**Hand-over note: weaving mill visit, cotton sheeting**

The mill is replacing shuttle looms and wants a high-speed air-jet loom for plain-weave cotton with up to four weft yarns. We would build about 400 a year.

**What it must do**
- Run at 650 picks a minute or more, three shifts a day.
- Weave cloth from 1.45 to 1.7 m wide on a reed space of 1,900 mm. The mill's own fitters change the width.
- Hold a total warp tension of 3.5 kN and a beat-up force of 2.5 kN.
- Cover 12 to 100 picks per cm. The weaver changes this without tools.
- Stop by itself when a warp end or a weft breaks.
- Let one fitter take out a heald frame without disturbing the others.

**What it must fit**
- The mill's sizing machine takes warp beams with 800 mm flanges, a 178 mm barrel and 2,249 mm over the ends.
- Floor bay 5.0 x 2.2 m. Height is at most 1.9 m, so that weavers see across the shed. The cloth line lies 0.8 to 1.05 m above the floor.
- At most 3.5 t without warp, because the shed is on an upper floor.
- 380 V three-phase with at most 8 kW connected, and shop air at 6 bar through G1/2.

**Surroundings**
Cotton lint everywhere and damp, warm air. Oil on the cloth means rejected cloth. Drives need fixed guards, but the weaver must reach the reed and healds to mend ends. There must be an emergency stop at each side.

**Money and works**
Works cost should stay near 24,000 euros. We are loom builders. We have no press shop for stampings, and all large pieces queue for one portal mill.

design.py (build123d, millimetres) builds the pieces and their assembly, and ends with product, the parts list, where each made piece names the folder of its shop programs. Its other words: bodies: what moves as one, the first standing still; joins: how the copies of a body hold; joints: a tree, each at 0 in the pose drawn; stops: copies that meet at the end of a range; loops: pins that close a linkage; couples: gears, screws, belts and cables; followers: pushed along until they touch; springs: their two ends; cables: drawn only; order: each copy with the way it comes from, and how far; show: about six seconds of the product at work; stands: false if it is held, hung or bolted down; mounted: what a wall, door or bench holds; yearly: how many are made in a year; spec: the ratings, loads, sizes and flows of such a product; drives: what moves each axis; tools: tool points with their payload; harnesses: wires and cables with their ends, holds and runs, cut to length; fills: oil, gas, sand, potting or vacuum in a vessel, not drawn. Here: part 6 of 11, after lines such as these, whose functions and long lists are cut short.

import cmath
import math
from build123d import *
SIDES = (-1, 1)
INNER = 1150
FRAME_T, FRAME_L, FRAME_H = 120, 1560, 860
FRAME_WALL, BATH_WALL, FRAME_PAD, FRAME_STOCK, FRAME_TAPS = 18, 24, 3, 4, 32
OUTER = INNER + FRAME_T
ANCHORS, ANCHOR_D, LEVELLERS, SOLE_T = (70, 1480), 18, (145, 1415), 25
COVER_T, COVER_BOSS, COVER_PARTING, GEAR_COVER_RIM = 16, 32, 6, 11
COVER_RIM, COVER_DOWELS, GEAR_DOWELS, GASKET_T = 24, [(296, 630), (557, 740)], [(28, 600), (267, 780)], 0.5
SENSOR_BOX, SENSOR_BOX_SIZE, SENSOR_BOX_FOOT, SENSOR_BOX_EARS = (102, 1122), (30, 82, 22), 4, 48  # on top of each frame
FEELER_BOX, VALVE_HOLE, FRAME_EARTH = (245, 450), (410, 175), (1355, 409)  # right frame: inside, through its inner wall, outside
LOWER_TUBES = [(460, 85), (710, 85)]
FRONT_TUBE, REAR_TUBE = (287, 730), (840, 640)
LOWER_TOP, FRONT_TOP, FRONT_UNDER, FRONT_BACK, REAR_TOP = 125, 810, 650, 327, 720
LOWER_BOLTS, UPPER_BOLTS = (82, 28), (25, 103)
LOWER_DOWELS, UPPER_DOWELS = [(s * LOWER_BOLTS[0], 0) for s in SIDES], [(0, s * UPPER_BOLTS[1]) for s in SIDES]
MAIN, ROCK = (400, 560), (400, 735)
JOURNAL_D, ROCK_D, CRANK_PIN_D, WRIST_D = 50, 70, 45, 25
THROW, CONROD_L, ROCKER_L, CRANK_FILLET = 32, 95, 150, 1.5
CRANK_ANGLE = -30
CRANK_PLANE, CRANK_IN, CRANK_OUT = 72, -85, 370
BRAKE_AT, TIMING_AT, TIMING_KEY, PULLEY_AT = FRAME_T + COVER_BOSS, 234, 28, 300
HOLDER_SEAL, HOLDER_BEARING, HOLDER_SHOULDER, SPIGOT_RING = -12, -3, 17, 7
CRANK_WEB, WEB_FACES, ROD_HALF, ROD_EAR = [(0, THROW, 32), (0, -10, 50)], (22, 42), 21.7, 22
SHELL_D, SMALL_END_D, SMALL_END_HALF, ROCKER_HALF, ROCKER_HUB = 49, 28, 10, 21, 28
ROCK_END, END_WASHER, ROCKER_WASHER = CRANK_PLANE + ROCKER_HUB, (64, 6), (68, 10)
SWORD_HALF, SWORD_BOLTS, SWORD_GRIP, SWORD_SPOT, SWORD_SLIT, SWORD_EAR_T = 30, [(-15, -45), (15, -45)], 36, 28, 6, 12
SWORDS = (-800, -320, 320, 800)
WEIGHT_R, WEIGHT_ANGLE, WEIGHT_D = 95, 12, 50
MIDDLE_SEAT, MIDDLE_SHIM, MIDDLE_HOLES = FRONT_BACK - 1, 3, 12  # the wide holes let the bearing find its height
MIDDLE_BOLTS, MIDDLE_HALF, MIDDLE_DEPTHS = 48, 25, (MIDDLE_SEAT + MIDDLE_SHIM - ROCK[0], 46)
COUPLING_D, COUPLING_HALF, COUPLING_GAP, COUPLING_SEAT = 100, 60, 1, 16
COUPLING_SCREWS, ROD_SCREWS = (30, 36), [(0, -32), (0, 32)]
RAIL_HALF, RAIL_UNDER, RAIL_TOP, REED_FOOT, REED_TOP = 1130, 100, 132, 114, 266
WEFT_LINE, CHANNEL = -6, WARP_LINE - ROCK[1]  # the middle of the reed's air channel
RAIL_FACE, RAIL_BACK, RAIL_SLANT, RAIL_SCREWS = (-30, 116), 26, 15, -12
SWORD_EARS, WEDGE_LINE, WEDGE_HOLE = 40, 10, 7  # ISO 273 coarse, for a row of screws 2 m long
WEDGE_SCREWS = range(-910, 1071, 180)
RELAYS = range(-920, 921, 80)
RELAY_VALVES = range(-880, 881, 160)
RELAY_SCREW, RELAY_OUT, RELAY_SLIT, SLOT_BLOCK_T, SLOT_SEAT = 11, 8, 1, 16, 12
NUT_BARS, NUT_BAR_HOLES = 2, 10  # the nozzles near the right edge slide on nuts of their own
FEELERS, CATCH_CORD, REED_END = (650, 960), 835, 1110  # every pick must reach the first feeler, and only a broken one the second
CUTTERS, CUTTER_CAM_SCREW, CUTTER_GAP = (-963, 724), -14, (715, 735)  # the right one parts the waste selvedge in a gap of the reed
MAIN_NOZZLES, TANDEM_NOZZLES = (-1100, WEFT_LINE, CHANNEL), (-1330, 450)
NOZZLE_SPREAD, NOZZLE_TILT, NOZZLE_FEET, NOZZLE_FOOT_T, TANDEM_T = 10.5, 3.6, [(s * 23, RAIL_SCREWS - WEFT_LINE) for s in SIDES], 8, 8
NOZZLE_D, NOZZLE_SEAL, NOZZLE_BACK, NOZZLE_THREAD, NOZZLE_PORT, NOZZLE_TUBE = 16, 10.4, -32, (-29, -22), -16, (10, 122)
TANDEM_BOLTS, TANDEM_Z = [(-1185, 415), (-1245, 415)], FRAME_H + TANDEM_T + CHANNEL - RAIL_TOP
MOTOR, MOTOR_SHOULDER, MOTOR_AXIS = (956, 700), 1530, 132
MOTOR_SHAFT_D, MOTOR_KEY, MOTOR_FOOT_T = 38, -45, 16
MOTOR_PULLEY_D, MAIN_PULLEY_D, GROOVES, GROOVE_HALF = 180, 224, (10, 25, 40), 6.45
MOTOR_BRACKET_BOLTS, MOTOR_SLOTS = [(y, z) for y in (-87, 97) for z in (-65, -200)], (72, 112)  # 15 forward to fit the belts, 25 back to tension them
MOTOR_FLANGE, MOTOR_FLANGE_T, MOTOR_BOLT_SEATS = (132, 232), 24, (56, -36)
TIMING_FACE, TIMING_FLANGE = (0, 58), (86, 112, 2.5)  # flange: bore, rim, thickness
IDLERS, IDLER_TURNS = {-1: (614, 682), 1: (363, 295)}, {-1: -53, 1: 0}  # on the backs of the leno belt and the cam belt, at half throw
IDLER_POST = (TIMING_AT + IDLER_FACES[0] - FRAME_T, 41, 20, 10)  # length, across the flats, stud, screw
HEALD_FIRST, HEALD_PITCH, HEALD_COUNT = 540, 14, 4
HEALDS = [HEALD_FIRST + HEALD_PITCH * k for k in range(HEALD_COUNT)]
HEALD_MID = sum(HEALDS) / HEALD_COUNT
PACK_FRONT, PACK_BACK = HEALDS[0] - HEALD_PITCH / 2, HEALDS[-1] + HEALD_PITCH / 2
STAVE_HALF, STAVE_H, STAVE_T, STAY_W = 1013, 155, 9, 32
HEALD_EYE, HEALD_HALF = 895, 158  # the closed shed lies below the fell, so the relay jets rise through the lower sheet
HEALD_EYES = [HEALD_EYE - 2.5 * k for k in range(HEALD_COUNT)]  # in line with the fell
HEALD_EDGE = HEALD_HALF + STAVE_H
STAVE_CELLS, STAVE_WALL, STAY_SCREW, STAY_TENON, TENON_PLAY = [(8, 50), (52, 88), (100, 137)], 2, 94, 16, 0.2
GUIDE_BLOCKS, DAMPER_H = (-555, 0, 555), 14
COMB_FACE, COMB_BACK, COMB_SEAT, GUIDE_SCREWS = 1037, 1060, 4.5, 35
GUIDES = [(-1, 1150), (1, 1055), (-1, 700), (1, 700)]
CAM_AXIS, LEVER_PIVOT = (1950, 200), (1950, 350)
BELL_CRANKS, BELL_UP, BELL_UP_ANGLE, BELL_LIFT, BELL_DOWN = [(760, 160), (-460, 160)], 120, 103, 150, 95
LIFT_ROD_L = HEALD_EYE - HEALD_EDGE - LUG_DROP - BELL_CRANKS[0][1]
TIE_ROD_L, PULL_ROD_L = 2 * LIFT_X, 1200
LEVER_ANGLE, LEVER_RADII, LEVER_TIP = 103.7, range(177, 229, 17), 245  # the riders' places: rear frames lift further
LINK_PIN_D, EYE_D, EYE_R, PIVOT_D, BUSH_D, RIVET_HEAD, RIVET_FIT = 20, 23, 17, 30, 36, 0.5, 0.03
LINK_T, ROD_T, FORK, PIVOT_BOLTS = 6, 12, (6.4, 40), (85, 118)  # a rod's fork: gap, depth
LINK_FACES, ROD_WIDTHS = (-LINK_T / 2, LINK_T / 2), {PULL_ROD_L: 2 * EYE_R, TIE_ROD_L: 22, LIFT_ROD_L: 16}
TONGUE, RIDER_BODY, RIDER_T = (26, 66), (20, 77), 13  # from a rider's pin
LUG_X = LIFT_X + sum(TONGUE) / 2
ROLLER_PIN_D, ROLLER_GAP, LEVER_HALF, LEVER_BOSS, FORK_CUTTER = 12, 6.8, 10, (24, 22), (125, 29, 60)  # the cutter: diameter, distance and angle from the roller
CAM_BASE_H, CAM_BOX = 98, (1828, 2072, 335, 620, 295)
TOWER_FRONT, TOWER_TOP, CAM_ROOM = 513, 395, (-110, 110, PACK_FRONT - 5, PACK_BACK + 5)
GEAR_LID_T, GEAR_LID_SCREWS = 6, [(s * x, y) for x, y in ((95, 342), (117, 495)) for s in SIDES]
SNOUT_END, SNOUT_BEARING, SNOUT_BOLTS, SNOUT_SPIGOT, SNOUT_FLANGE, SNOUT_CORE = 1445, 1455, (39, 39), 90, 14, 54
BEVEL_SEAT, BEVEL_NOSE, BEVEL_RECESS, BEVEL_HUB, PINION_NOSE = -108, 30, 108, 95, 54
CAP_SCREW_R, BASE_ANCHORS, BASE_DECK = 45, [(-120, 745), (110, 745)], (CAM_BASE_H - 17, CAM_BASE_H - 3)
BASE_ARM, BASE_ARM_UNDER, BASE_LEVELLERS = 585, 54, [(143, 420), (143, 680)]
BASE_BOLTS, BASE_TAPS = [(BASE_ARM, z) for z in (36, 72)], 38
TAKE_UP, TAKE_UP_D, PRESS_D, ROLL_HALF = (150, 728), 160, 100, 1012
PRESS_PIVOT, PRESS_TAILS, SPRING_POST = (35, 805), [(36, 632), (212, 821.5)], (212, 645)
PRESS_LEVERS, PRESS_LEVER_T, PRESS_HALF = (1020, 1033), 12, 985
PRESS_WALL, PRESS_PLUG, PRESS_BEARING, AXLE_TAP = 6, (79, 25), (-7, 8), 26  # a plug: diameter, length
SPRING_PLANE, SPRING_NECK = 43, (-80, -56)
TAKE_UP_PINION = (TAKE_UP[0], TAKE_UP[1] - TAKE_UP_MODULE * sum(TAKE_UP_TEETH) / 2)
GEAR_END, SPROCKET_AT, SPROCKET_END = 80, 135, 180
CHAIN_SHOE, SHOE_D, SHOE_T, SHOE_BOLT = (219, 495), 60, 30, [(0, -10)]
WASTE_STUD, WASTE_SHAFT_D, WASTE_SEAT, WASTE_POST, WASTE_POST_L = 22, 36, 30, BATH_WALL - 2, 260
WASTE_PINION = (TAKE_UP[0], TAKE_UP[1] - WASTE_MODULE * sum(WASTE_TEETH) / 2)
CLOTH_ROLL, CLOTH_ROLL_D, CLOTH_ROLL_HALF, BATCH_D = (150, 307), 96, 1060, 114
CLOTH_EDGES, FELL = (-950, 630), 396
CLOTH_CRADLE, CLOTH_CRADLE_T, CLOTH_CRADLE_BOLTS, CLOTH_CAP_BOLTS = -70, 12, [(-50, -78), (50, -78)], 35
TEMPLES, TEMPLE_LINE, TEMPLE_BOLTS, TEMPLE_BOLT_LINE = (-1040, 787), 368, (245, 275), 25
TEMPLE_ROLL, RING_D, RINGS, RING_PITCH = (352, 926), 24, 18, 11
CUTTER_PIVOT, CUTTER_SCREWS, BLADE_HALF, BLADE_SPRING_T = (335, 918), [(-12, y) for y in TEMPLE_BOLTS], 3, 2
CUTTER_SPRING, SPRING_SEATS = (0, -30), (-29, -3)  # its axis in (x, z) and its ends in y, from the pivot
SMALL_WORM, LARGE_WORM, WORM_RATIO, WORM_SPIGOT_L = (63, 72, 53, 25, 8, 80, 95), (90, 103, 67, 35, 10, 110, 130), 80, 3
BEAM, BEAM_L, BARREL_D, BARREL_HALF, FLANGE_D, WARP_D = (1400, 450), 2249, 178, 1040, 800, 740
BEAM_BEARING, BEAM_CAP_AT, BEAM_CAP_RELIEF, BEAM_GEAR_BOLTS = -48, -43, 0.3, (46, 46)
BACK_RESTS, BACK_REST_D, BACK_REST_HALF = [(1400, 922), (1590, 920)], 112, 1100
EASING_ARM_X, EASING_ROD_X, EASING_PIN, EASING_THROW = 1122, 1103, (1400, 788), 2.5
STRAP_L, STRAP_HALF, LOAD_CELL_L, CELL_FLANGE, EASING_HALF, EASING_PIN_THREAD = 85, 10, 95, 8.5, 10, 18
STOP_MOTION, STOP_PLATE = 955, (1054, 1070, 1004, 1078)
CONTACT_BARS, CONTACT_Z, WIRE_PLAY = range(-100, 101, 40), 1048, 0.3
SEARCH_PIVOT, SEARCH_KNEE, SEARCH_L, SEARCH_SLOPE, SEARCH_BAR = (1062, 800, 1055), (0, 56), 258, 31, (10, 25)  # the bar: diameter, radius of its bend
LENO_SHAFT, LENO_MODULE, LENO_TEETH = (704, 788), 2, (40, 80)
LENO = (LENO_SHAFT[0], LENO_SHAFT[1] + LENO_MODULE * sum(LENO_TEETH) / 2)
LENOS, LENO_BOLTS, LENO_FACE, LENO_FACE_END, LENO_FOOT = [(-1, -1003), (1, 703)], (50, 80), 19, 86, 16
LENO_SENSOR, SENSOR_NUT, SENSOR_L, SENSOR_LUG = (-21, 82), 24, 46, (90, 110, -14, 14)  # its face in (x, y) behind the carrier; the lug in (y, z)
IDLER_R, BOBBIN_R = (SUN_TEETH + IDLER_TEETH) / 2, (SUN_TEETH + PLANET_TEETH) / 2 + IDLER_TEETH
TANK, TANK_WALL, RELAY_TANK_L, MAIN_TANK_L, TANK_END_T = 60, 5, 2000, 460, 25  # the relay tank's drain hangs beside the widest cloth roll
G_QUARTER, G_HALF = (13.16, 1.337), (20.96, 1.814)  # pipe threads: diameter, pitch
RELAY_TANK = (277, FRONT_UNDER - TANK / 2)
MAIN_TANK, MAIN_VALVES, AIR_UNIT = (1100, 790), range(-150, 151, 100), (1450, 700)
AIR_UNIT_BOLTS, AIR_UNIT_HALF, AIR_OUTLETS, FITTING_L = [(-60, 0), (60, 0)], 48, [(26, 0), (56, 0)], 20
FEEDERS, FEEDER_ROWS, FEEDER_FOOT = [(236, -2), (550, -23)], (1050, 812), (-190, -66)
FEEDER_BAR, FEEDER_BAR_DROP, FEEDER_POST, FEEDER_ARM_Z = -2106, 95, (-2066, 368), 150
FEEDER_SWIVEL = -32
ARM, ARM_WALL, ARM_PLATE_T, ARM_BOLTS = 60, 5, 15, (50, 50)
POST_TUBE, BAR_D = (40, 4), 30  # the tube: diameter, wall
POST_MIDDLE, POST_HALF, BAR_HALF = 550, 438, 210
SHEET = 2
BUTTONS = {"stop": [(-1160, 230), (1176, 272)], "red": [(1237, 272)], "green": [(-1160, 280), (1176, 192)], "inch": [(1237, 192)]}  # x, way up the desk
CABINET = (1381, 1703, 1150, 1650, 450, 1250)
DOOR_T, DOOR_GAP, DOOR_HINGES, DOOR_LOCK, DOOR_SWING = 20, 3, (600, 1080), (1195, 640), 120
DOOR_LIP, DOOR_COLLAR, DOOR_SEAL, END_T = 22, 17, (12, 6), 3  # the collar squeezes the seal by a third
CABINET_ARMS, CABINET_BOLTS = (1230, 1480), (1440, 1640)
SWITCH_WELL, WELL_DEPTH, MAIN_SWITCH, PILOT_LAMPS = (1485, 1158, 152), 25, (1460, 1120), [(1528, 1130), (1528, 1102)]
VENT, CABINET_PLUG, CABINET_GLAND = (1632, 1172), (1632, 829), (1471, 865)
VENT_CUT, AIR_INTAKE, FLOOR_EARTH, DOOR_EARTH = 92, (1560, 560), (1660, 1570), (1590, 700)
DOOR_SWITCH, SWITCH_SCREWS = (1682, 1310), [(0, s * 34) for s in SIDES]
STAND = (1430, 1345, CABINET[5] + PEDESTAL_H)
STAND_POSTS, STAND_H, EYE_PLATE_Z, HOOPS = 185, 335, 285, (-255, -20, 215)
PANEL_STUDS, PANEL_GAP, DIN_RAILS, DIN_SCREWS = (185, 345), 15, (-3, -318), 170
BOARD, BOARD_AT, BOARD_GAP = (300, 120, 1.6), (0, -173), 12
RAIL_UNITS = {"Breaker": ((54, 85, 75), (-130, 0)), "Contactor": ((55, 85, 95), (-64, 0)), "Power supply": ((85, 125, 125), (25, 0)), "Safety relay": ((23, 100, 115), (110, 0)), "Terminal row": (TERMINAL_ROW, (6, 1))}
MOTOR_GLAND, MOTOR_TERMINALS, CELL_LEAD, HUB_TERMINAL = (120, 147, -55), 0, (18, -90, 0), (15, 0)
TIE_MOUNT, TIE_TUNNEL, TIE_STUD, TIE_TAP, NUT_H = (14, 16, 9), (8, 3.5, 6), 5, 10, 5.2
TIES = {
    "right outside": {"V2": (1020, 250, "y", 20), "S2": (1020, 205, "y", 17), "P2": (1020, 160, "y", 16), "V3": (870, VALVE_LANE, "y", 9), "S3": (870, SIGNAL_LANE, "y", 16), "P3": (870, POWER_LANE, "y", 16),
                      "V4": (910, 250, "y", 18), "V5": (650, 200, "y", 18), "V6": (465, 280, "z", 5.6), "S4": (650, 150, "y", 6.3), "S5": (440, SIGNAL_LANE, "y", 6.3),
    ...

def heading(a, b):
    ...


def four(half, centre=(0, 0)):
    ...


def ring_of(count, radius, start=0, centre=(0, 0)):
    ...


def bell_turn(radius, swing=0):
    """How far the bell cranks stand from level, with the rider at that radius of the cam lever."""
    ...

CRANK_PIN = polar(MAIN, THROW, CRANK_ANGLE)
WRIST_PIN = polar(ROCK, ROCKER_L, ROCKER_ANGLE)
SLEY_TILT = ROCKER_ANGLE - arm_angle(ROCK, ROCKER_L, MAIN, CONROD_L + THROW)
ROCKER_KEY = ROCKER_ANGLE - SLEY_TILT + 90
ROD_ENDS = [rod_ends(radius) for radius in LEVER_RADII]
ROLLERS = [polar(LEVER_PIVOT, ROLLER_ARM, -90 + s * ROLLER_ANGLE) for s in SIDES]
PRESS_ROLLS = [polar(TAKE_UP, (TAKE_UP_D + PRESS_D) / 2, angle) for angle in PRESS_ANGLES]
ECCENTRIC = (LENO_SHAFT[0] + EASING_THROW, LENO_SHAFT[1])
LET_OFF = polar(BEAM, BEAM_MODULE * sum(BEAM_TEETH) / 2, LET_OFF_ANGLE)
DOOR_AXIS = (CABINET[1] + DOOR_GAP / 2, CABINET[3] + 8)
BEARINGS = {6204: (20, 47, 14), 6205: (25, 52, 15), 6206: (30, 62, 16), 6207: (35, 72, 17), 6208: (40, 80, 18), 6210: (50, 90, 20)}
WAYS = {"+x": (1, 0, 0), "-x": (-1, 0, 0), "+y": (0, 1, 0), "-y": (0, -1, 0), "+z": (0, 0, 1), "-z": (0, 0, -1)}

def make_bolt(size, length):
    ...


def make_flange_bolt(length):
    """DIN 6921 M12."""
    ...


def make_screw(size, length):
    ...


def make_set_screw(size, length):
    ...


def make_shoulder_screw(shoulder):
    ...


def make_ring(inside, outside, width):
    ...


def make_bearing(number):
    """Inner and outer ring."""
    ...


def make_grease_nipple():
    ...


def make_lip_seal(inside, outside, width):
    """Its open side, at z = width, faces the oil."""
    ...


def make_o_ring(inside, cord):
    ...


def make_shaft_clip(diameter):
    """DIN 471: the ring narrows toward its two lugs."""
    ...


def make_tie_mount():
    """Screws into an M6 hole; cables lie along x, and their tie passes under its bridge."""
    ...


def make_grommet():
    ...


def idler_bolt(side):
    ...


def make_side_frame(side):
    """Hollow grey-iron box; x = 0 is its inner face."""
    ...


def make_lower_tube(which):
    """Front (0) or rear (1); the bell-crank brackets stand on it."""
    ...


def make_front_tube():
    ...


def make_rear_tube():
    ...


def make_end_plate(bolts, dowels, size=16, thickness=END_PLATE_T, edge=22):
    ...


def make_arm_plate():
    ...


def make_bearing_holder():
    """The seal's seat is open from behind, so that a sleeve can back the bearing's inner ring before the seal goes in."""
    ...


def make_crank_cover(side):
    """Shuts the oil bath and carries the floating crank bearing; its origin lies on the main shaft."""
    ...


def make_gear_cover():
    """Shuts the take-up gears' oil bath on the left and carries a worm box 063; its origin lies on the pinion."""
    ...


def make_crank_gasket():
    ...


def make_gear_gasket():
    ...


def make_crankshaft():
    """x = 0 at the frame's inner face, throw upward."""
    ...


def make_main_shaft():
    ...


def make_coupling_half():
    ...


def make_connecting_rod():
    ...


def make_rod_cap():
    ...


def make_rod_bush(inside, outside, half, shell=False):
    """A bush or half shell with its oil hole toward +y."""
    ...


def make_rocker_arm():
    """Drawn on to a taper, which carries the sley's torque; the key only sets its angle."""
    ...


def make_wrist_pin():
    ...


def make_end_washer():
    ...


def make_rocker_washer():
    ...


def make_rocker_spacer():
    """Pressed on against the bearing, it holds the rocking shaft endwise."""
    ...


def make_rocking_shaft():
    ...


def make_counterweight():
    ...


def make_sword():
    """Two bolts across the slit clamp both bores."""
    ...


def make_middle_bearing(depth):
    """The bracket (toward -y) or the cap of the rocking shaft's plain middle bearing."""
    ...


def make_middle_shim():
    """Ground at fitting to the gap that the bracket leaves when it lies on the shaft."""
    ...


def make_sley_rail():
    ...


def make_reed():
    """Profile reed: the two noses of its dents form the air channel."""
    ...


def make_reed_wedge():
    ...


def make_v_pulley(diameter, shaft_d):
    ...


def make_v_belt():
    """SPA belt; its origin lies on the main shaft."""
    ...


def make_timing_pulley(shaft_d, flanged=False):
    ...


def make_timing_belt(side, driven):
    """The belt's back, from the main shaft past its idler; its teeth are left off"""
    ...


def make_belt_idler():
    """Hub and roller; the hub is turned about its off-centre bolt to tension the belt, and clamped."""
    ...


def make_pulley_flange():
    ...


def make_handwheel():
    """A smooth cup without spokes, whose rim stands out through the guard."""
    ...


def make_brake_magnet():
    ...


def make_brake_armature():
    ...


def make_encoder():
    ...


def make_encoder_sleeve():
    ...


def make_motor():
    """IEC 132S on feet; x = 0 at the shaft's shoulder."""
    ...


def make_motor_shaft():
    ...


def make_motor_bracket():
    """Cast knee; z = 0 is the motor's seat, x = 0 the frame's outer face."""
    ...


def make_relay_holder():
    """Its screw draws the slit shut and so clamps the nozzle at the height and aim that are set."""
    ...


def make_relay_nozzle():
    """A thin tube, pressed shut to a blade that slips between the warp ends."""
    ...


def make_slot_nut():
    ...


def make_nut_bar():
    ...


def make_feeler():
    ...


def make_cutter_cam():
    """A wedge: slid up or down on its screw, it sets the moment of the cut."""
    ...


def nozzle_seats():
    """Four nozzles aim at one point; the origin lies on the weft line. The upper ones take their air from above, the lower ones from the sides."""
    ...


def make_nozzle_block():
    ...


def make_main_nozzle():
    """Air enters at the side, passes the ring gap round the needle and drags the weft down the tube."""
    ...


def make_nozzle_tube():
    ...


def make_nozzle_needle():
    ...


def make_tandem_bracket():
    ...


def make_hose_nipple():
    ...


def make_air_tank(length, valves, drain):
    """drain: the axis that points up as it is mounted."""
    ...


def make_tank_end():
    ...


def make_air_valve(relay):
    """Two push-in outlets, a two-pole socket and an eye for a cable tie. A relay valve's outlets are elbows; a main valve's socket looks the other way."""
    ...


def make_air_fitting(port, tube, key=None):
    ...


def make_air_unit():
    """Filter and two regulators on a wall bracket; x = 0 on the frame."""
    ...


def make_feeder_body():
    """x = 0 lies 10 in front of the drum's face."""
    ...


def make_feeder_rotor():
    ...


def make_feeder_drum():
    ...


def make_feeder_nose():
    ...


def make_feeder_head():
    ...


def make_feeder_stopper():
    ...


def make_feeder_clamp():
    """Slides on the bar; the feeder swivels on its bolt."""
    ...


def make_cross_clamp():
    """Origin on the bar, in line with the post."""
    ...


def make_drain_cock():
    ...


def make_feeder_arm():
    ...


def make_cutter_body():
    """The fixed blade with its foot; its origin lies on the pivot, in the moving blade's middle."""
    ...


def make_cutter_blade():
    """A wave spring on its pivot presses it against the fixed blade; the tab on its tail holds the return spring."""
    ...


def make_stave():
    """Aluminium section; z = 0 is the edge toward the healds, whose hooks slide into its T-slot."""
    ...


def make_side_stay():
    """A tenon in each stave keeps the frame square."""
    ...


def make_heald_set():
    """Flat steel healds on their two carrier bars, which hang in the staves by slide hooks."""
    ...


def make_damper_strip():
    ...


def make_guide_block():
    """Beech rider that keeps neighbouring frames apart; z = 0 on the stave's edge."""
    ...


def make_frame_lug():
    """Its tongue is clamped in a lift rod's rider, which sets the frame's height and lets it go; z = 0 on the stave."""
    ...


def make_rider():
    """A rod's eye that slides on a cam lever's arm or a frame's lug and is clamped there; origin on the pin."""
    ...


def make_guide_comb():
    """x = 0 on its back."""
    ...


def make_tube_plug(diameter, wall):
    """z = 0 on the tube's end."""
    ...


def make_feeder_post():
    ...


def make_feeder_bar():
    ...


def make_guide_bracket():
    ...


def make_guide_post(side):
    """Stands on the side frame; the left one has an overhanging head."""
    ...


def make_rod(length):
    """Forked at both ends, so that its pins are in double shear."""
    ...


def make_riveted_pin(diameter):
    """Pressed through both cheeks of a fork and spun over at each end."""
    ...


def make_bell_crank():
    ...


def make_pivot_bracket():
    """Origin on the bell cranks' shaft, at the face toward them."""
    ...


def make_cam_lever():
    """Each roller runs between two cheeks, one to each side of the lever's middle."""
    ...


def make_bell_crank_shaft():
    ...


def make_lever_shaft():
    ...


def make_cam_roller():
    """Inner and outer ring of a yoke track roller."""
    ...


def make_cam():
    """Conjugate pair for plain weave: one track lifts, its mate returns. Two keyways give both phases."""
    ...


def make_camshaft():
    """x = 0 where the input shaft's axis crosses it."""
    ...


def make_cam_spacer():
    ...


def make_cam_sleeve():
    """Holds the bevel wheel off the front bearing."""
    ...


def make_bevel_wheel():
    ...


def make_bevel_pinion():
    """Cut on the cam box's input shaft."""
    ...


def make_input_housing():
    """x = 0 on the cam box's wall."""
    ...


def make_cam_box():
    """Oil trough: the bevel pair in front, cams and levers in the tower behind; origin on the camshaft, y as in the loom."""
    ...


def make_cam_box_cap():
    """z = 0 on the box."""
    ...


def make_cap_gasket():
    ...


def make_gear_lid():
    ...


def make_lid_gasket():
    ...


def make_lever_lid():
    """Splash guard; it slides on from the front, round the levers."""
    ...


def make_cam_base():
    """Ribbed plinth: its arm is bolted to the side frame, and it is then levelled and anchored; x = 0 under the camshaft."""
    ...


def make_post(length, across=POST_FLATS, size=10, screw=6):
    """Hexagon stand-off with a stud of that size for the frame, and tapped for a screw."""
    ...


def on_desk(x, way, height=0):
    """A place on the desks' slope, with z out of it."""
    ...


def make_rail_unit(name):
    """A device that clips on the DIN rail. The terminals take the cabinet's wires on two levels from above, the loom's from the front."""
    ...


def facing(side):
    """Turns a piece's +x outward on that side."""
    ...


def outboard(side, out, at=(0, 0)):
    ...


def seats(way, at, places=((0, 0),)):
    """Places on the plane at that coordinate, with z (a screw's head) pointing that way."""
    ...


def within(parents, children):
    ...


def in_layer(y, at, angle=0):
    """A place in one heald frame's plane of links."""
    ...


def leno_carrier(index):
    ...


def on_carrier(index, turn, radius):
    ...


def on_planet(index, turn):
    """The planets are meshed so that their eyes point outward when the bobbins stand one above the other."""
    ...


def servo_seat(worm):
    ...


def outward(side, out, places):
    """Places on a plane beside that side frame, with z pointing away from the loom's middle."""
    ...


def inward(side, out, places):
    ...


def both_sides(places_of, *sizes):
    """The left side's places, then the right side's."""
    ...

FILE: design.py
def on_frames(height, places):
    """Places (out, y) above both side frames."""
    return seats("+z", FRAME_H + height, [(s * (INNER + out), y) for s in SIDES for out, y in places])


def pair(distance):
    return [(0, s * distance) for s in SIDES]


def along_x(places):
    return [Pos(x, 0, 0) for x in places]


def copies(piece, places):
    return [place * piece for place in places]


def tie_seats(face, lift=0):
    """The places of a face's tie mounts, with x along the cables."""
    parent, way, at = TIE_FACES[face]
    return [parent * Plane(seats(way, at, [(u, v)])[0].position, WAYS["+" + along], WAYS[way]).location * Pos(0, 0, lift) for u, v, along, _ in TIES[face].values()]


# Pieces that carry wiring
sley = Pos(0, *ROCK) * Rot(SLEY_TILT, 0, 0)
slot = sley * Pos(0, *RAIL_FACE) * Rot(-RAIL_SLANT, 0, 0)
motor, air_unit, search_hub = Pos(MOTOR_SHOULDER, *MOTOR), outboard(-1, FRAME_T, AIR_UNIT), Pos(*SEARCH_PIVOT)
encoder, brake = (outboard(s, BRAKE_AT, MAIN) for s in SIDES)
take_up_output = outboard(-1, FRAME_T + COVER_T, TAKE_UP_PINION)
take_up_reducer, let_off_reducer = take_up_output * Rot(180, 0, 0), outboard(-1, FRAME_T, LET_OFF)
take_up_servo, let_off_servo = take_up_reducer * servo_seat(SMALL_WORM), let_off_reducer * servo_seat(LARGE_WORM)
nozzle_blocks = [sley * Pos(*MAIN_NOZZLES), Pos(*TANDEM_NOZZLES, TANDEM_Z)]
nozzles = within(nozzle_blocks, nozzle_seats())
nipples = within(nozzles, [Pos(NOZZLE_PORT, 0, NOZZLE_D / 2)])
relay_tank, main_tank = Pos(0, *RELAY_TANK), Pos(-OUTER - TANK / 2, *MAIN_TANK) * Plane.YZ.location
tanks = [(relay_tank, RELAY_TANK_L, "-z"), (main_tank, MAIN_TANK_L, "-y")]
relay_valves, main_valves = (within([tank], seats("+y", TANK / 2, [(x, 0) for x in places])) for tank, places in ((relay_tank, RELAY_VALVES), (main_tank, MAIN_VALVES)))
air_fittings = [tank * seats("-y", -TANK / 2, [(30 - length / 2, 0)])[0] for tank, length, _ in tanks] + within([air_unit], seats("+y", AIR_UNIT_HALF, AIR_OUTLETS))
feeders = [Pos(FEEDER_BAR + FEEDER_SWIVEL, y, z) * Rot(0, 0, yaw) * Pos(-FEEDER_FOOT[0], 0, 0) for z in FEEDER_ROWS for y, yaw in FEEDERS]
load_cells = [Pos(s * EASING_ROD_X, *EASING_PIN) * Rot(0, 90 - 90 * s, 0) for s in SIDES]
leno_sensors = seats("+y", LENO[0] + LENO_SENSOR[1], [(x + s * LENO_SENSOR[0], LENO[1]) for s, x in LENOS])
sensor_boxes = [outboard(s, SENSOR_BOX[0], (SENSOR_BOX[1], FRAME_H)) for s in SIDES] + within(inward(1, FRAME_PAD, [FEELER_BOX]), [Rot(0, 0, 180)])
door_face, well_back, cabinet_middle = CABINET[1] + DOOR_GAP + DOOR_T, CABINET[2] + SHEET + WELL_DEPTH, (sum(CABINET[2:4]) / 2, sum(CABINET[4:]) / 2)
main_switch, red_lamp, green_lamp = seats("-y", well_back - SHEET, [MAIN_SWITCH, *PILOT_LAMPS])
filter_fan, front_gland = seats("-y", CABINET[2], [VENT, CABINET_GLAND])
motor_gland, door_switch = motor * Pos(*MOTOR_GLAND) * Rot(180, 0, 0), Pos(*DOOR_SWITCH, CABINET[4] + END_T)
earth_studs = seats("+z", CABINET[4] + END_T, [FLOOR_EARTH]) + seats("-x", door_face - SHEET, [DOOR_EARTH])
mounting_plate = Pos(CABINET[0] + SHEET + PANEL_GAP, *cabinet_middle) * Plane.YZ.location
panel = mounting_plate * Pos(0, 0, 3)

# The faces that carry tie mounts: the frame they are measured in, the way they look and where they lie. On thin sheet a mount stands on a welded nut.
TIE_FACES = {
    "right outside": (Pos(), "+x", OUTER - FRAME_PAD), "right inside": (Pos(), "-x", INNER + FRAME_PAD), "right boss": (Pos(), "+x", OUTER),
    "left outside": (Pos(), "-x", FRAME_PAD - OUTER), "left inside": (Pos(), "+x", -INNER - FRAME_PAD), "left top": (Pos(), "+z", FRAME_H),
    "front arm": (Pos(), "-z", CABINET[4] - ARM), "rear arm": (Pos(), "-z", CABINET[4] - ARM), "feeder arm": (Pos(), "+y", FEEDER_POST[1] + ARM / 2),
    "relay tank": (relay_tank, "-z", -TANK / 2), "main tank": (main_tank, "-z", -TANK / 2), "front tube": (Pos(), "+y", FRONT_BACK),
    "rail back": (sley, "+y", RAIL_BACK), "rail underside": (sley, "-z", RAIL_UNDER), "warp rest": (Pos(), "-z", FRAME_H), "stop plate": (Pos(), "-z", STOP_PLATE[2]),
    "plate": (panel, "+z", 0), "floor": (Pos(), "+z", CABINET[4] + END_T), "front wall": (Pos(), "+y", CABINET[2] + SHEET), "rear wall": (Pos(), "-y", CABINET[3] - SHEET),
    "left desk": (on_desk(0, 0), "-z", -SHEET), "right desk": (on_desk(0, 0), "-z", -SHEET),
}
TIE_NUTS = {"front wall": "Cabinet shell", "rear wall": "Cabinet shell", "left desk": "Left desk", "right desk": "Right desk"}
tie_mounts = {name: place for face in TIES for name, place in zip(TIES[face], tie_seats(face, NUT_H * (face in TIE_NUTS)))}
tie_nuts = {name: place for face in TIE_NUTS for name, place in zip(TIES[face], tie_seats(face))}


if __name__ == "__main__":
    # Frame
    holders = [outboard(s, 0, at) for s in SIDES for at in (MAIN, ROCK, TAKE_UP)] + [outboard(-1, 0, LET_OFF)]
    lower_plates, upper_plates = ([outboard(s, 0, at) for s in SIDES for at in tubes] for tubes in (LOWER_TUBES, (FRONT_TUBE, REAR_TUBE)))
    feeder_arm = outboard(-1, FRAME_T, (FEEDER_POST[1], FEEDER_ARM_Z))
    cabinet_arms = [outboard(1, FRAME_T, (y, CABINET[4] - ARM / 2)) for y in CABINET_ARMS]
    arm_plates = within([feeder_arm, *cabinet_arms], along_x([ARM_PLATE_T]))

    # Main drive and beat-up
    main_shaft = Pos(0, *MAIN) * Rot(CRANK_ANGLE - 90, 0, 0)
    left_crank, right_crank = cranks = [main_shaft * outboard(s, 0) for s in SIDES]
    coupling_halves = [main_shaft * Pos(s * (INNER + CRANK_IN), 0, 0) * Rot(turn, 0, 0) for turn in (0, 180) for s in SIDES]
    crank_pulleys = within(cranks, along_x([TIMING_AT]))
    belt_idlers = [Pos(s * (INNER + TIMING_AT), *IDLERS[s]) * Rot(IDLER_TURNS[s], 0, 0) * facing(s) for s in SIDES]
    idler_posts = [place for s in SIDES for place in outward(s, FRAME_T, idler_bolt(s))]
    motor_pulley, motor_bracket = Pos(INNER + PULLEY_AT, *MOTOR), Pos(OUTER, MOTOR[0], MOTOR[1] - MOTOR_AXIS)
    rods = [Pos(s * (INNER + CRANK_PLANE), *CRANK_PIN) * Rot(heading(CRANK_PIN, WRIST_PIN), 0, 0) for s in SIDES]
    rocking_shaft, sword_clamps = sley * Rot(ROCKER_KEY, 0, 0), sley * Rot(WEIGHT_ANGLE, 0, 0)
    rocker_ends, gear_end = both_sides(outward, ROCK_END, [ROCK]), outward(-1, GEAR_END, [TAKE_UP])

    # Weft insertion
    slot_screws = [(x, 0) for x in (*[x + RELAY_SCREW for x in RELAYS], *FEELERS, *[x + CUTTER_CAM_SCREW for x in CUTTERS])]
    tank_ends = [tank * Pos(s * (length + TANK_END_T) / 2, 0, 0) for tank, length, _ in tanks for s in SIDES]
    cutters = [Pos(x, *CUTTER_PIVOT) for x in CUTTERS]
    cross_clamps = [Pos(FEEDER_BAR, FEEDER_POST[1], z - FEEDER_BAR_DROP) for z in FEEDER_ROWS]
    feeder_clamps = [Pos(FEEDER_BAR, y, z - FEEDER_BAR_DROP) for z in FEEDER_ROWS for y, _ in FEEDERS]

    # Shedding
    heald_frames = [Pos(0, *at) for at in zip(HEALDS, HEALD_EYES)]
    side_stays = within(heald_frames, [facing(s) * Pos(STAVE_HALF, 0, 0) for s in SIDES])
    frame_lugs = within(heald_frames, [Pos(-s * LUG_X, 0, -HEALD_EDGE) for s in SIDES])
    guide_combs = [outboard(s, COMB_BACK - INNER, (HEALD_MID, z)) for s, z in GUIDES]
    bell_cranks = [in_layer(y, at, bell_turn(radius)) for y, radius in zip(HEALDS, LEVER_RADII) for at in BELL_CRANKS]
    cam_levers = [in_layer(y, LEVER_PIVOT) for y in HEALDS]
    rollers = [in_layer(y, at) * facing(s) for y in HEALDS for s, at in zip(SIDES, ROLLERS)]
    link_pins = [in_layer(y, at) for y, layer in zip(HEALDS, ROD_ENDS) for ends in layer for at in ends]
    pull_rods, tie_rods, lift_rods = ([in_layer(y, ends[0], heading(*ends)) for y, layer in zip(HEALDS, ROD_ENDS) for ends in layer[first:last]] for first, last in ((0, 1), (1, 2), (2, 4)))
    riders = [place for y, (pull, _, right, left) in zip(HEALDS, ROD_ENDS) for place in (in_layer(y, pull[1], LEVER_ANGLE - 90), in_layer(y, right[1]), in_layer(y, left[1]) * facing(-1))]
    pivot_brackets = [in_layer(y, at) * facing(s) for s, y in zip(SIDES, (PACK_FRONT, PACK_BACK)) for at in BELL_CRANKS]
    cam_base, cam_box, cam_input = Pos(CAM_AXIS[0], 0, 0), in_layer(0, CAM_AXIS), in_layer(MAIN[0], CAM_AXIS)
    camshaft = cam_input * Rot(0, -90, 0) * Rot(0, 0, 90)
    cam_caps = seats("-y", CAM_BOX[2], [CAM_AXIS]) + seats("+y", CAM_BOX[3], [CAM_AXIS])
    input_axis = [(MAIN[0], CAM_AXIS[1])]
    cam_pulley, lid_top = Pos(INNER + TIMING_AT, *input_axis[0]), CAM_BOX[4] + GASKET_T + GEAR_LID_T

    # Take-up and let-off
    gear_journal, sprocket_journal = (outboard(s, 0, TAKE_UP) for s in SIDES)
    take_up_pinion, let_off_pinion = outboard(-1, 0, TAKE_UP_PINION), outboard(-1, 0, LET_OFF)
    chain_shoe, waste_shaft, waste_pinion = outboard(1, FRAME_T, CHAIN_SHOE), outboard(1, SPROCKET_END, TAKE_UP), outboard(1, WASTE_POST + WASTE_POST_L, WASTE_PINION)
    _, winder = cloth_ends = [outboard(s, 0, CLOTH_ROLL) for s in SIDES]
    cloth_caps = within(cloth_ends, along_x([CLOTH_CRADLE]))
    press_rolls = [Pos(0, *at) for at in PRESS_ROLLS]
    press_ends = within(press_rolls, [facing(s) * Pos(PRESS_HALF, 0, 0) for s in SIDES])
    lower_levers, upper_levers = ([Pos(s * (x + PRESS_LEVER_T / 2) - PRESS_LEVER_T / 2, *PRESS_PIVOT) for s in SIDES] for x in PRESS_LEVERS)
    lever_faces = [x + PRESS_LEVER_T - INNER for x in PRESS_LEVERS]
    press_springs = [Pos(s * (INNER + out + SPRING_PLANE), *SPRING_POST) * Rot(heading(SPRING_POST, tail) - 90, 0, 0) for out, tail in zip(lever_faces, PRESS_TAILS) for s in SIDES]
    temples = [Pos(x, *TEMPLE_ROLL) * facing(s) for s, x in zip(SIDES, TEMPLES)]
    beam_ends = [outboard(s, 0, BEAM) for s in SIDES]
    beam_flanges = [Pos(x, *BEAM) * facing(s) for s, x in zip(SIDES, CLOTH_EDGES)]
    beam_gear = outboard(-1, BARREL_HALF - INNER + 15, BEAM)
    beam_caps = [Pos(s * (INNER + BEAM_CAP_AT), *BEAM) for s in SIDES]
    back_rest_bearings = [place for out, at in zip((FRAME_T / 2, EASING_ARM_X - INNER), BACK_RESTS) for place in both_sides(outward, out - BEARINGS[6208][2] / 2, [at])]
    straps = [Pos(s * EASING_ROD_X, *ECCENTRIC) for s in SIDES]
    easing_pins = both_sides(inward, EASING_ARM_X - EASING_HALF - INNER, [EASING_PIN])

    # Stop motion and leno
    stop_stands = [outboard(s, 0, (STOP_MOTION, FRAME_H)) for s in SIDES]
    stop_plates = [outboard(s, SEARCH_PIVOT[0] - INNER, (STOP_MOTION, STOP_PLATE[2])) for s in SIDES]
    stop_bars = [Pos(0, STOP_MOTION + y, CONTACT_Z) for y in CONTACT_BARS]
    leno_shaft = Pos(0, *LENO_SHAFT) * Rot(-90, 0, 0)
    leno_pulley, eccentrics = leno_shaft * outboard(-1, TIMING_AT), [leno_shaft * outboard(s, EASING_ROD_X - INNER) for s in SIDES]
    lenos, leno_pinions = [leno_carrier(k) for k in range(len(LENOS))], [leno_shaft * Pos(x, 0, 0) * facing(s) for s, x in LENOS]
    idlers = [on_carrier(k, turn, IDLER_R) for k in range(len(LENOS)) for turn in (180, 0)]
    planets = [on_planet(k, turn) for k in range(len(LENOS)) for turn in (180, 0)]

    # Desks, cabinet and cone stand
    buttons = {kind: [on_desk(x, way, 1 if x > 0 else 0) for x, way in places] for kind, places in BUTTONS.items()}
    cabinet = Pos(*CABINET[::2])
    door, lock = Pos(door_face, *cabinet_middle) * Rot(0, -90, 0), Pos(door_face, *DOOR_LOCK) * Rot(0, 90, 0)
    hinges = [Pos(*DOOR_AXIS, z) for z in DOOR_HINGES]
    board = panel * Pos(*BOARD_AT, BOARD_GAP)
    rail_units = {name: panel * Pos(x, DIN_RAILS[rail], 0) * make_rail_unit(name) for name, (_, (x, rail)) in RAIL_UNITS.items()}
    stand, stand_posts = Pos(*STAND), [(s * STAND_POSTS, 0) for s in SIDES]

    # Rolling bearings, and pieces that are sold as a pair
    rings = {number: make_bearing(number) for number in BEARINGS}
    holder_bearings, crank_bearings, beam_bearings = within(holders, seats("+x", HOLDER_BEARING)), both_sides(outward, FRAME_T, [MAIN]), both_sides(outward, BEAM_BEARING, [BEAM])
    cam_bearings = seats("+y", CAM_BOX[2], [CAM_AXIS]) + seats("-y", CAM_BOX[3], [CAM_AXIS])
    input_bearings = seats("+x", CAM_AXIS[0] + BEVEL_SEAT, input_axis) + seats("+x", SNOUT_BEARING, input_axis)
    press_bearings, winder_bearings = within(press_ends, seats("+x", PRESS_BEARING[0])), outward(1, 0, [CLOTH_ROLL]) + inward(1, FRAME_T, [CLOTH_ROLL])
    pinion_bearings = outward(-1, 9, [TAKE_UP_PINION])
    leno_bearings, eccentric_bearings = within(lenos, seats("+x", 0)), within(straps, seats("+x", -STRAP_HALF))
    leno_shaft_bearings = both_sides(outward, 0, [LENO_SHAFT]) + inward(-1, FRAME_T, [LENO_SHAFT])
    roller_hub, cam_roller = make_cam_roller()
    idler_hub, idler_roller = make_belt_idler()

    assembly = Compound(children=[
        Pos(-INNER, 0, 0) * make_side_frame(-1),  # Left frame-1
        Pos(INNER, 0, 0) * make_side_frame(1),  # Right frame-1
        *copies(make_set_screw(16, SOLE_T), on_frames(SOLE_T - FRAME_H, [(FRAME_T / 2, y) for y in LEVELLERS])),  # Levelling screw
        Pos(0, *LOWER_TUBES[0]) * make_lower_tube(0),  # Lower front tube-1
        Pos(0, *LOWER_TUBES[1]) * make_lower_tube(1),  # Lower rear tube-1
        Pos(0, *FRONT_TUBE) * make_front_tube(),  # Front tube-1
        Pos(0, *REAR_TUBE) * make_rear_tube(),  # Rear tube-1
        *copies(make_end_plate(LOWER_BOLTS, LOWER_DOWELS), lower_plates),  # Lower end plate
        *copies(make_end_plate(UPPER_BOLTS, UPPER_DOWELS), upper_plates),  # Upper end plate
        *copies(make_bearing_holder(), holders),  # Bearing holder
        Pos(-OUTER, *MAIN) * make_crank_cover(-1),  # Left crank cover-1
        Pos(OUTER, *MAIN) * make_crank_cover(1),  # Right crank cover-1
        *copies(make_crank_gasket(), along_x([-OUTER - GASKET_T, OUTER])),  # Crank gasket
        Pos(-OUTER, *TAKE_UP_PINION) * make_gear_cover(),  # Gear cover-1
        Pos(-OUTER - GASKET_T, 0, 0) * make_gear_gasket(),  # Gear gasket-1
        *copies(make_grommet(), both_sides(outward, FRAME_T, LOWER_TUBES[1:]) + both_sides(outward, FRAME_PAD + FRAME_WALL, LOWER_TUBES[1:]) + inward(1, FRAME_PAD, [VALVE_HOLE])),  # Duct grommet
        *copies(make_tie_mount(), tie_mounts.values()),  # Tie mount
        *copies(make_arm_plate(), arm_plates),  # Arm plate

        main_shaft * make_main_shaft(),  # Main shaft-1
        *copies(make_crankshaft(), cranks),  # Crankshaft
        *copies(make_coupling_half(), coupling_halves),  # Coupling half
        *copies(make_screw(10, 35), within(coupling_halves, seats("+z", COUPLING_SEAT, four(COUPLING_SCREWS)[1::2]))),  # Coupling screw
        *copies(make_timing_pulley(JOURNAL_D, flanged=True), crank_pulleys),  # Crank pulley
        *copies(make_pulley_flange(), within(crank_pulleys, seats("+x", TIMING_FACE[0]) + seats("-x", TIMING_FACE[1]))),  # Pulley flange
        *copies(make_post(*IDLER_POST), idler_posts),  # Idler post
        *copies(idler_hub, belt_idlers),  # Idler hub
        *copies(idler_roller, belt_idlers),  # Belt idler
        left_crank * Pos(PULLEY_AT, 0, 0) * make_handwheel(),  # Handwheel-1
        encoder * make_encoder(),  # Encoder-1
        left_crank * Pos(BRAKE_AT, 0, 0) * make_encoder_sleeve(),  # Encoder sleeve-1
        brake * make_brake_magnet(),  # Brake magnet-1
        right_crank * Pos(BRAKE_AT, 0, 0) * make_brake_armature(),  # Brake armature-1
        right_crank * Pos(PULLEY_AT, 0, 0) * make_v_pulley(MAIN_PULLEY_D, JOURNAL_D),  # Main pulley-1
        *copies(make_v_belt(), [Pos(INNER + PULLEY_AT + x, *MAIN) for x in GROOVES]),  # V belt
        motor_pulley * make_v_pulley(MOTOR_PULLEY_D, MOTOR_SHAFT_D),  # Motor pulley-1
        motor * make_motor(),  # Motor-1
        motor * make_motor_shaft(),  # Motor shaft-1
        motor_bracket * make_motor_bracket(),  # Motor bracket-1
        *copies(make_bolt(16, 50), within([motor_bracket], seats("+x", MOTOR_FLANGE_T, MOTOR_BRACKET_BOLTS))),  # Motor bracket bolt

        *copies(make_connecting_rod(), rods),  # Connecting rod
        *copies(make_rod_cap(), rods),  # Rod cap
        *copies(make_screw(8, 40), within(rods, seats("-y", -ROD_EAR, ROD_SCREWS))),  # Rod screw
        *copies(make_rod_bush(CRANK_PIN_D, SHELL_D, 19, shell=True), within(rods, [Rot(0, 0, 0), Rot(180, 0, 0)])),  # Rod shell
        *copies(make_rod_bush(WRIST_D + 0.1, SMALL_END_D, SMALL_END_HALF), within(rods, [Pos(0, CONROD_L, 0)])),  # Wrist bush
        *copies(make_wrist_pin(), both_sides(outward, CRANK_PLANE - ROCKER_HALF, [WRIST_PIN])),  # Wrist pin
        rocking_shaft * make_rocking_shaft(),  # Rocking shaft-1
        *copies(make_rocker_arm(), [rocking_shaft * outboard(s, CRANK_PLANE) for s in SIDES]),  # Rocker arm
        *copies(make_rocker_spacer(), both_sides(outward, HOLDER_SHOULDER, [ROCK])),  # Rocker spacer
        *copies(make_rocker_washer(), rocker_ends),  # Rocker washer
        *copies(make_end_washer(), gear_end),  # End washer

        *copies(make_bolt(12, 30), within(gear_end, seats("+z", END_WASHER[1]))),  # End bolt
        Pos(0, *ROCK) * make_middle_bearing(MIDDLE_DEPTHS[0]),  # Middle bracket-1
        Pos(0, *ROCK) * make_middle_bearing(MIDDLE_DEPTHS[1]),  # Middle cap-1
        Pos(0, MIDDLE_SEAT, ROCK[1]) * make_middle_shim(),  # Middle shim-1
        *copies(make_bolt(10, 130), within([Pos(0, *ROCK)], seats("+y", MIDDLE_DEPTHS[1], pair(MIDDLE_BOLTS)))),  # Middle bolt
        *copies(make_grease_nipple(), within([Pos(0, *ROCK)], seats("+y", MIDDLE_DEPTHS[1]))),  # Grease nipple
        *copies(make_sword(), within([sley], along_x(SWORDS))),  # Sword
        sword_clamps * Pos(0, 0, -WEIGHT_R) * make_counterweight(),  # Counterweight-1
        *copies(make_flange_bolt(70), within([sword_clamps * Pos(x, 0, 0) for x in SWORDS], seats("-y", -SWORD_GRIP, SWORD_BOLTS))),  # Sword bolt
        sley * make_sley_rail(),  # Sley rail-1
        *copies(make_screw(8, 30), within([sley], seats("-z", RAIL_UNDER - SWORD_EAR_T, [(x + s * SWORD_EARS, RAIL_SCREWS) for x in SWORDS for s in SIDES]))),  # Rail screw
        sley * make_reed(),  # Reed-1
        sley * make_reed_wedge(),  # Reed wedge-1
        *copies(make_screw(6, 30), within([sley], seats("+z", RAIL_TOP, [(x, WEDGE_LINE) for x in WEDGE_SCREWS]))),  # Wedge screw

        *copies(make_relay_holder(), within([slot], along_x(RELAYS))),  # Relay holder
        *copies(make_relay_nozzle(), [slot * Pos(x, -RELAY_OUT, 0) for x in RELAYS]),  # Relay nozzle
        *copies(make_feeler(), within([slot], along_x(FEELERS))),  # Weft feeler
        *copies(make_cutter_cam(), within([slot], along_x(CUTTERS))),  # Cutter cam
        *copies(make_nut_bar(), within([slot], seats("-y", 3, slot_screws[:NUT_BARS * NUT_BAR_HOLES:NUT_BAR_HOLES]))),  # Nut bar
        *copies(make_slot_nut(), within([slot], seats("-y", 3, slot_screws[NUT_BARS * NUT_BAR_HOLES:]))),  # Slot nut
        *copies(make_nozzle_block(), nozzle_blocks),  # Nozzle block
        *copies(make_screw(6, 16), within(nozzle_blocks, seats("+z", RAIL_TOP - CHANNEL + NOZZLE_FOOT_T, NOZZLE_FEET))),  # Nozzle screw
        *copies(make_main_nozzle(), nozzles),  # Main nozzle
        *copies(make_nozzle_tube(), nozzles),  # Nozzle tube
        *copies(make_nozzle_needle(), nozzles),  # Nozzle needle
        *copies(make_o_ring(8, 1.5), within(nozzles, seats("+x", (NOZZLE_BACK + NOZZLE_THREAD[0]) / 2))),  # Needle O ring
        *copies(make_hose_nipple(), nipples),  # Hose nipple
        Pos(*TANDEM_NOZZLES, FRAME_H) * make_tandem_bracket(),  # Tandem bracket-1
        relay_tank * make_air_tank(RELAY_TANK_L, RELAY_VALVES, "z"),  # Relay tank-1
        main_tank * make_air_tank(MAIN_TANK_L, MAIN_VALVES, "y"),  # Main tank-1
        *copies(make_tank_end(), tank_ends),  # Tank end
        *copies(make_bolt(8, 70), within(tank_ends, seats("-z", -TANK / 2))),  # Tank bolt
        *copies(make_air_valve(relay=True), within([relay_tank], seats("+y", TANK / 2, [(x, 0) for x in RELAY_VALVES]))),  # Relay valve
        *copies(make_air_valve(relay=False), within([main_tank], seats("+y", TANK / 2, [(x, 0) for x in MAIN_VALVES]))),  # Main valve
        *copies(make_air_fitting(G_QUARTER, 12, key=7), air_fittings),  # Air fitting
        *copies(make_drain_cock(), [tank * seats(down, -TANK / 2, [(length / 2 - 30, 0)])[0] for tank, length, down in tanks]),  # Drain cock
        air_unit * make_air_unit(),  # Air unit-1
        *copies(make_air_fitting(G_HALF, 16), within([air_unit], seats("-y", -AIR_UNIT_HALF, [(40, 0)]))),  # Air inlet
        *copies(make_cutter_body(), cutters),  # Cutter body
        *copies(make_cutter_blade(), cutters),  # Cutter blade
        *copies(make_ring(7.5, 10, SPRING_SEATS[1] - SPRING_SEATS[0]), within(cutters, seats("+y", SPRING_SEATS[0], [CUTTER_SPRING]))),  # Cutter spring
        *copies(make_ring(8.4, 13, BLADE_SPRING_T), within(cutters, seats("+x", BLADE_HALF))),  # Blade spring
        *copies(make_shoulder_screw(2 * BLADE_HALF + BLADE_SPRING_T), within(cutters, seats("+x", -BLADE_HALF))),  # Cutter pivot
        feeder_arm * make_feeder_arm(),  # Feeder arm-1
        Pos(*FEEDER_POST, POST_MIDDLE) * Rot(0, 90, 0) * make_feeder_post(),  # Feeder post-1
        Pos(*FEEDER_POST, POST_MIDDLE + POST_HALF) * make_tube_plug(*POST_TUBE),  # Post plug-1
        *copies(make_cross_clamp(), cross_clamps),  # Cross clamp
        *copies(make_feeder_bar(), [Pos(FEEDER_BAR, (FEEDERS[0][0] + FEEDERS[1][0]) / 2, z - FEEDER_BAR_DROP) * Rot(0, 0, 90) for z in FEEDER_ROWS]),  # Feeder bar
        *copies(make_feeder_clamp(), feeder_clamps),  # Feeder clamp
        *copies(make_bolt(10, 65), within(feeder_clamps, seats("-z", FEEDER_BAR_DROP + FEEDER_FOOT[1] - 50, [(FEEDER_SWIVEL, 0)]))),  # Feeder bolt
        *copies(make_feeder_body(), feeders),  # Feeder body
        *copies(make_feeder_rotor(), feeders),  # Feeder rotor
        *copies(make_feeder_drum(), feeders),  # Feeder drum
        *copies(make_feeder_nose(), feeders),  # Feeder nose
        *copies(make_feeder_head(), feeders),  # Feeder head
        *copies(make_feeder_stopper(), feeders),  # Feeder stopper

        *copies(make_stave(), within(heald_frames, [Rot(0, turn, 0) * Pos(0, 0, HEALD_HALF) for turn in (0, 180)])),  # Stave
        *copies(make_side_stay(), side_stays),  # Side stay
        *copies(make_screw(5, 35), within(side_stays, seats("+x", STAY_W - 10, pair(HEALD_HALF + STAY_SCREW)))),  # Stay screw
        *copies(make_heald_set(), heald_frames),  # Heald set
        *copies(make_damper_strip(), within(heald_frames, seats("+z", HEALD_EDGE))),  # Damper strip
        *copies(make_guide_block(), within(heald_frames, [Pos(x, 0, HEALD_EDGE) for x in GUIDE_BLOCKS])),  # Guide block
        *copies(make_frame_lug(), frame_lugs),  # Frame lug
        Pos(-INNER, HEALD_MID, FRAME_H) * make_guide_post(-1),  # Left guide post-1
        Pos(INNER, HEALD_MID, FRAME_H) * make_guide_post(1),  # Right guide post-1
        *copies(make_guide_bracket(), [outboard(s, 0, (HEALD_MID, z)) for s, z in GUIDES]),  # Guide bracket
        *copies(make_guide_comb(), guide_combs),  # Guide comb
        *copies(make_ring(8.4, 16, 1.6), within(guide_combs, seats("-x", -COMB_SEAT, pair(GUIDE_SCREWS)))),  # Guide washer
        *copies(make_screw(8, 110), within(guide_combs, seats("-x", -COMB_SEAT - 1.6, pair(GUIDE_SCREWS)))),  # Guide screw
        *copies(make_pivot_bracket(), pivot_brackets),  # Pivot bracket
        *copies(make_bell_crank_shaft(), seats("+y", PACK_FRONT - 40, BELL_CRANKS)),  # Bell crank shaft
        *copies(make_bell_crank(), bell_cranks),  # Bell crank
        *copies(make_ring(PIVOT_D, BUSH_D + 0.04, HEALD_PITCH - 0.1), within(bell_cranks + cam_levers, seats("+y", 0.05 - HEALD_PITCH / 2))),  # Pivot bush
        *copies(make_rod(LIFT_ROD_L), lift_rods),  # Lift rod
        *copies(make_rod(TIE_ROD_L), tie_rods),  # Tie rod
        *copies(make_rod(PULL_ROD_L), pull_rods),  # Pull rod
        *copies(make_riveted_pin(LINK_PIN_D), link_pins),  # Link pin
        *copies(make_ring(LINK_PIN_D + 0.08, EYE_D + 0.04, LINK_T), within(link_pins, seats("+y", LINK_FACES[0]))),  # Eye bush
        *copies(make_rider(), riders),  # Rider
        *copies(make_set_screw(8, 10), within(riders, seats("+x", TONGUE[1] + 10))),  # Rider screw
        *copies(make_cam_lever(), cam_levers),  # Cam lever
        *copies(make_lever_shaft(), seats("+y", TOWER_FRONT, [LEVER_PIVOT])),  # Lever shaft
        *copies(make_riveted_pin(ROLLER_PIN_D), within(rollers, [Pos(0, (LEVER_HALF - LINK_T / 2) / 2, 0)])),  # Roller pin
        *copies(roller_hub, rollers),  # Roller hub
        *copies(cam_roller, rollers),  # Cam roller
        *copies(make_cam(), [in_layer(y, CAM_AXIS, 180 * k) for k, y in enumerate(HEALDS)]),  # Cam
        camshaft * make_camshaft(),  # Camshaft-1
        camshaft * make_cam_spacer(),  # Cam spacer-1
        *copies(make_cam_sleeve(), seats("+y", CAM_BOX[2] + BEARINGS[6207][2], [CAM_AXIS])),  # Cam sleeve
        camshaft * facing(-1) * make_bevel_wheel(),  # Bevel wheel-1
        cam_input * make_bevel_pinion(),  # Bevel pinion-1
        Pos(CAM_BOX[0], *input_axis[0]) * make_input_housing(),  # Input housing-1
        *copies(make_o_ring(85, 3), seats("+x", CAM_BOX[0] + SPIGOT_RING, input_axis)),  # Input O ring
        *copies(make_shaft_clip(30), seats("-x", SNOUT_BEARING, input_axis)),  # Input circlip
        *copies(make_lip_seal(30, 62, 7), seats("+x", SNOUT_END, input_axis)),  # Input seal
        cam_pulley * make_timing_pulley(30),  # Cam pulley-1
        Pos(INNER + TIMING_AT, 0, 0) * make_timing_belt(1, input_axis[0]),  # Cam belt-1
        cam_base * make_cam_base(),  # Cam base-1
        *copies(make_bolt(16, 150), inward(1, 0, BASE_BOLTS)),  # Base bolt
        *copies(make_bolt(16, 110), within([cam_base], seats("+z", 110, BASE_LEVELLERS))),  # Base levelling screw
        cam_box * make_cam_box(),  # Cam box-1
        *copies(make_cam_box_cap(), cam_caps),  # Cam box cap
        *copies(make_cap_gasket(), cam_caps),  # Cap gasket
        *copies(make_bolt(6, 20), within(cam_caps, seats("+z", 8, ring_of(4, CAP_SCREW_R, 45)))),  # Cam cap bolt
        cam_base * Pos(0, 0, CAM_BOX[4]) * make_lid_gasket(),  # Lid gasket-1
        cam_base * Pos(0, 0, CAM_BOX[4] + GASKET_T) * make_gear_lid(),  # Gear lid-1
        cam_base * Pos(0, 0, TOWER_TOP) * make_lever_lid(),  # Lever lid-1
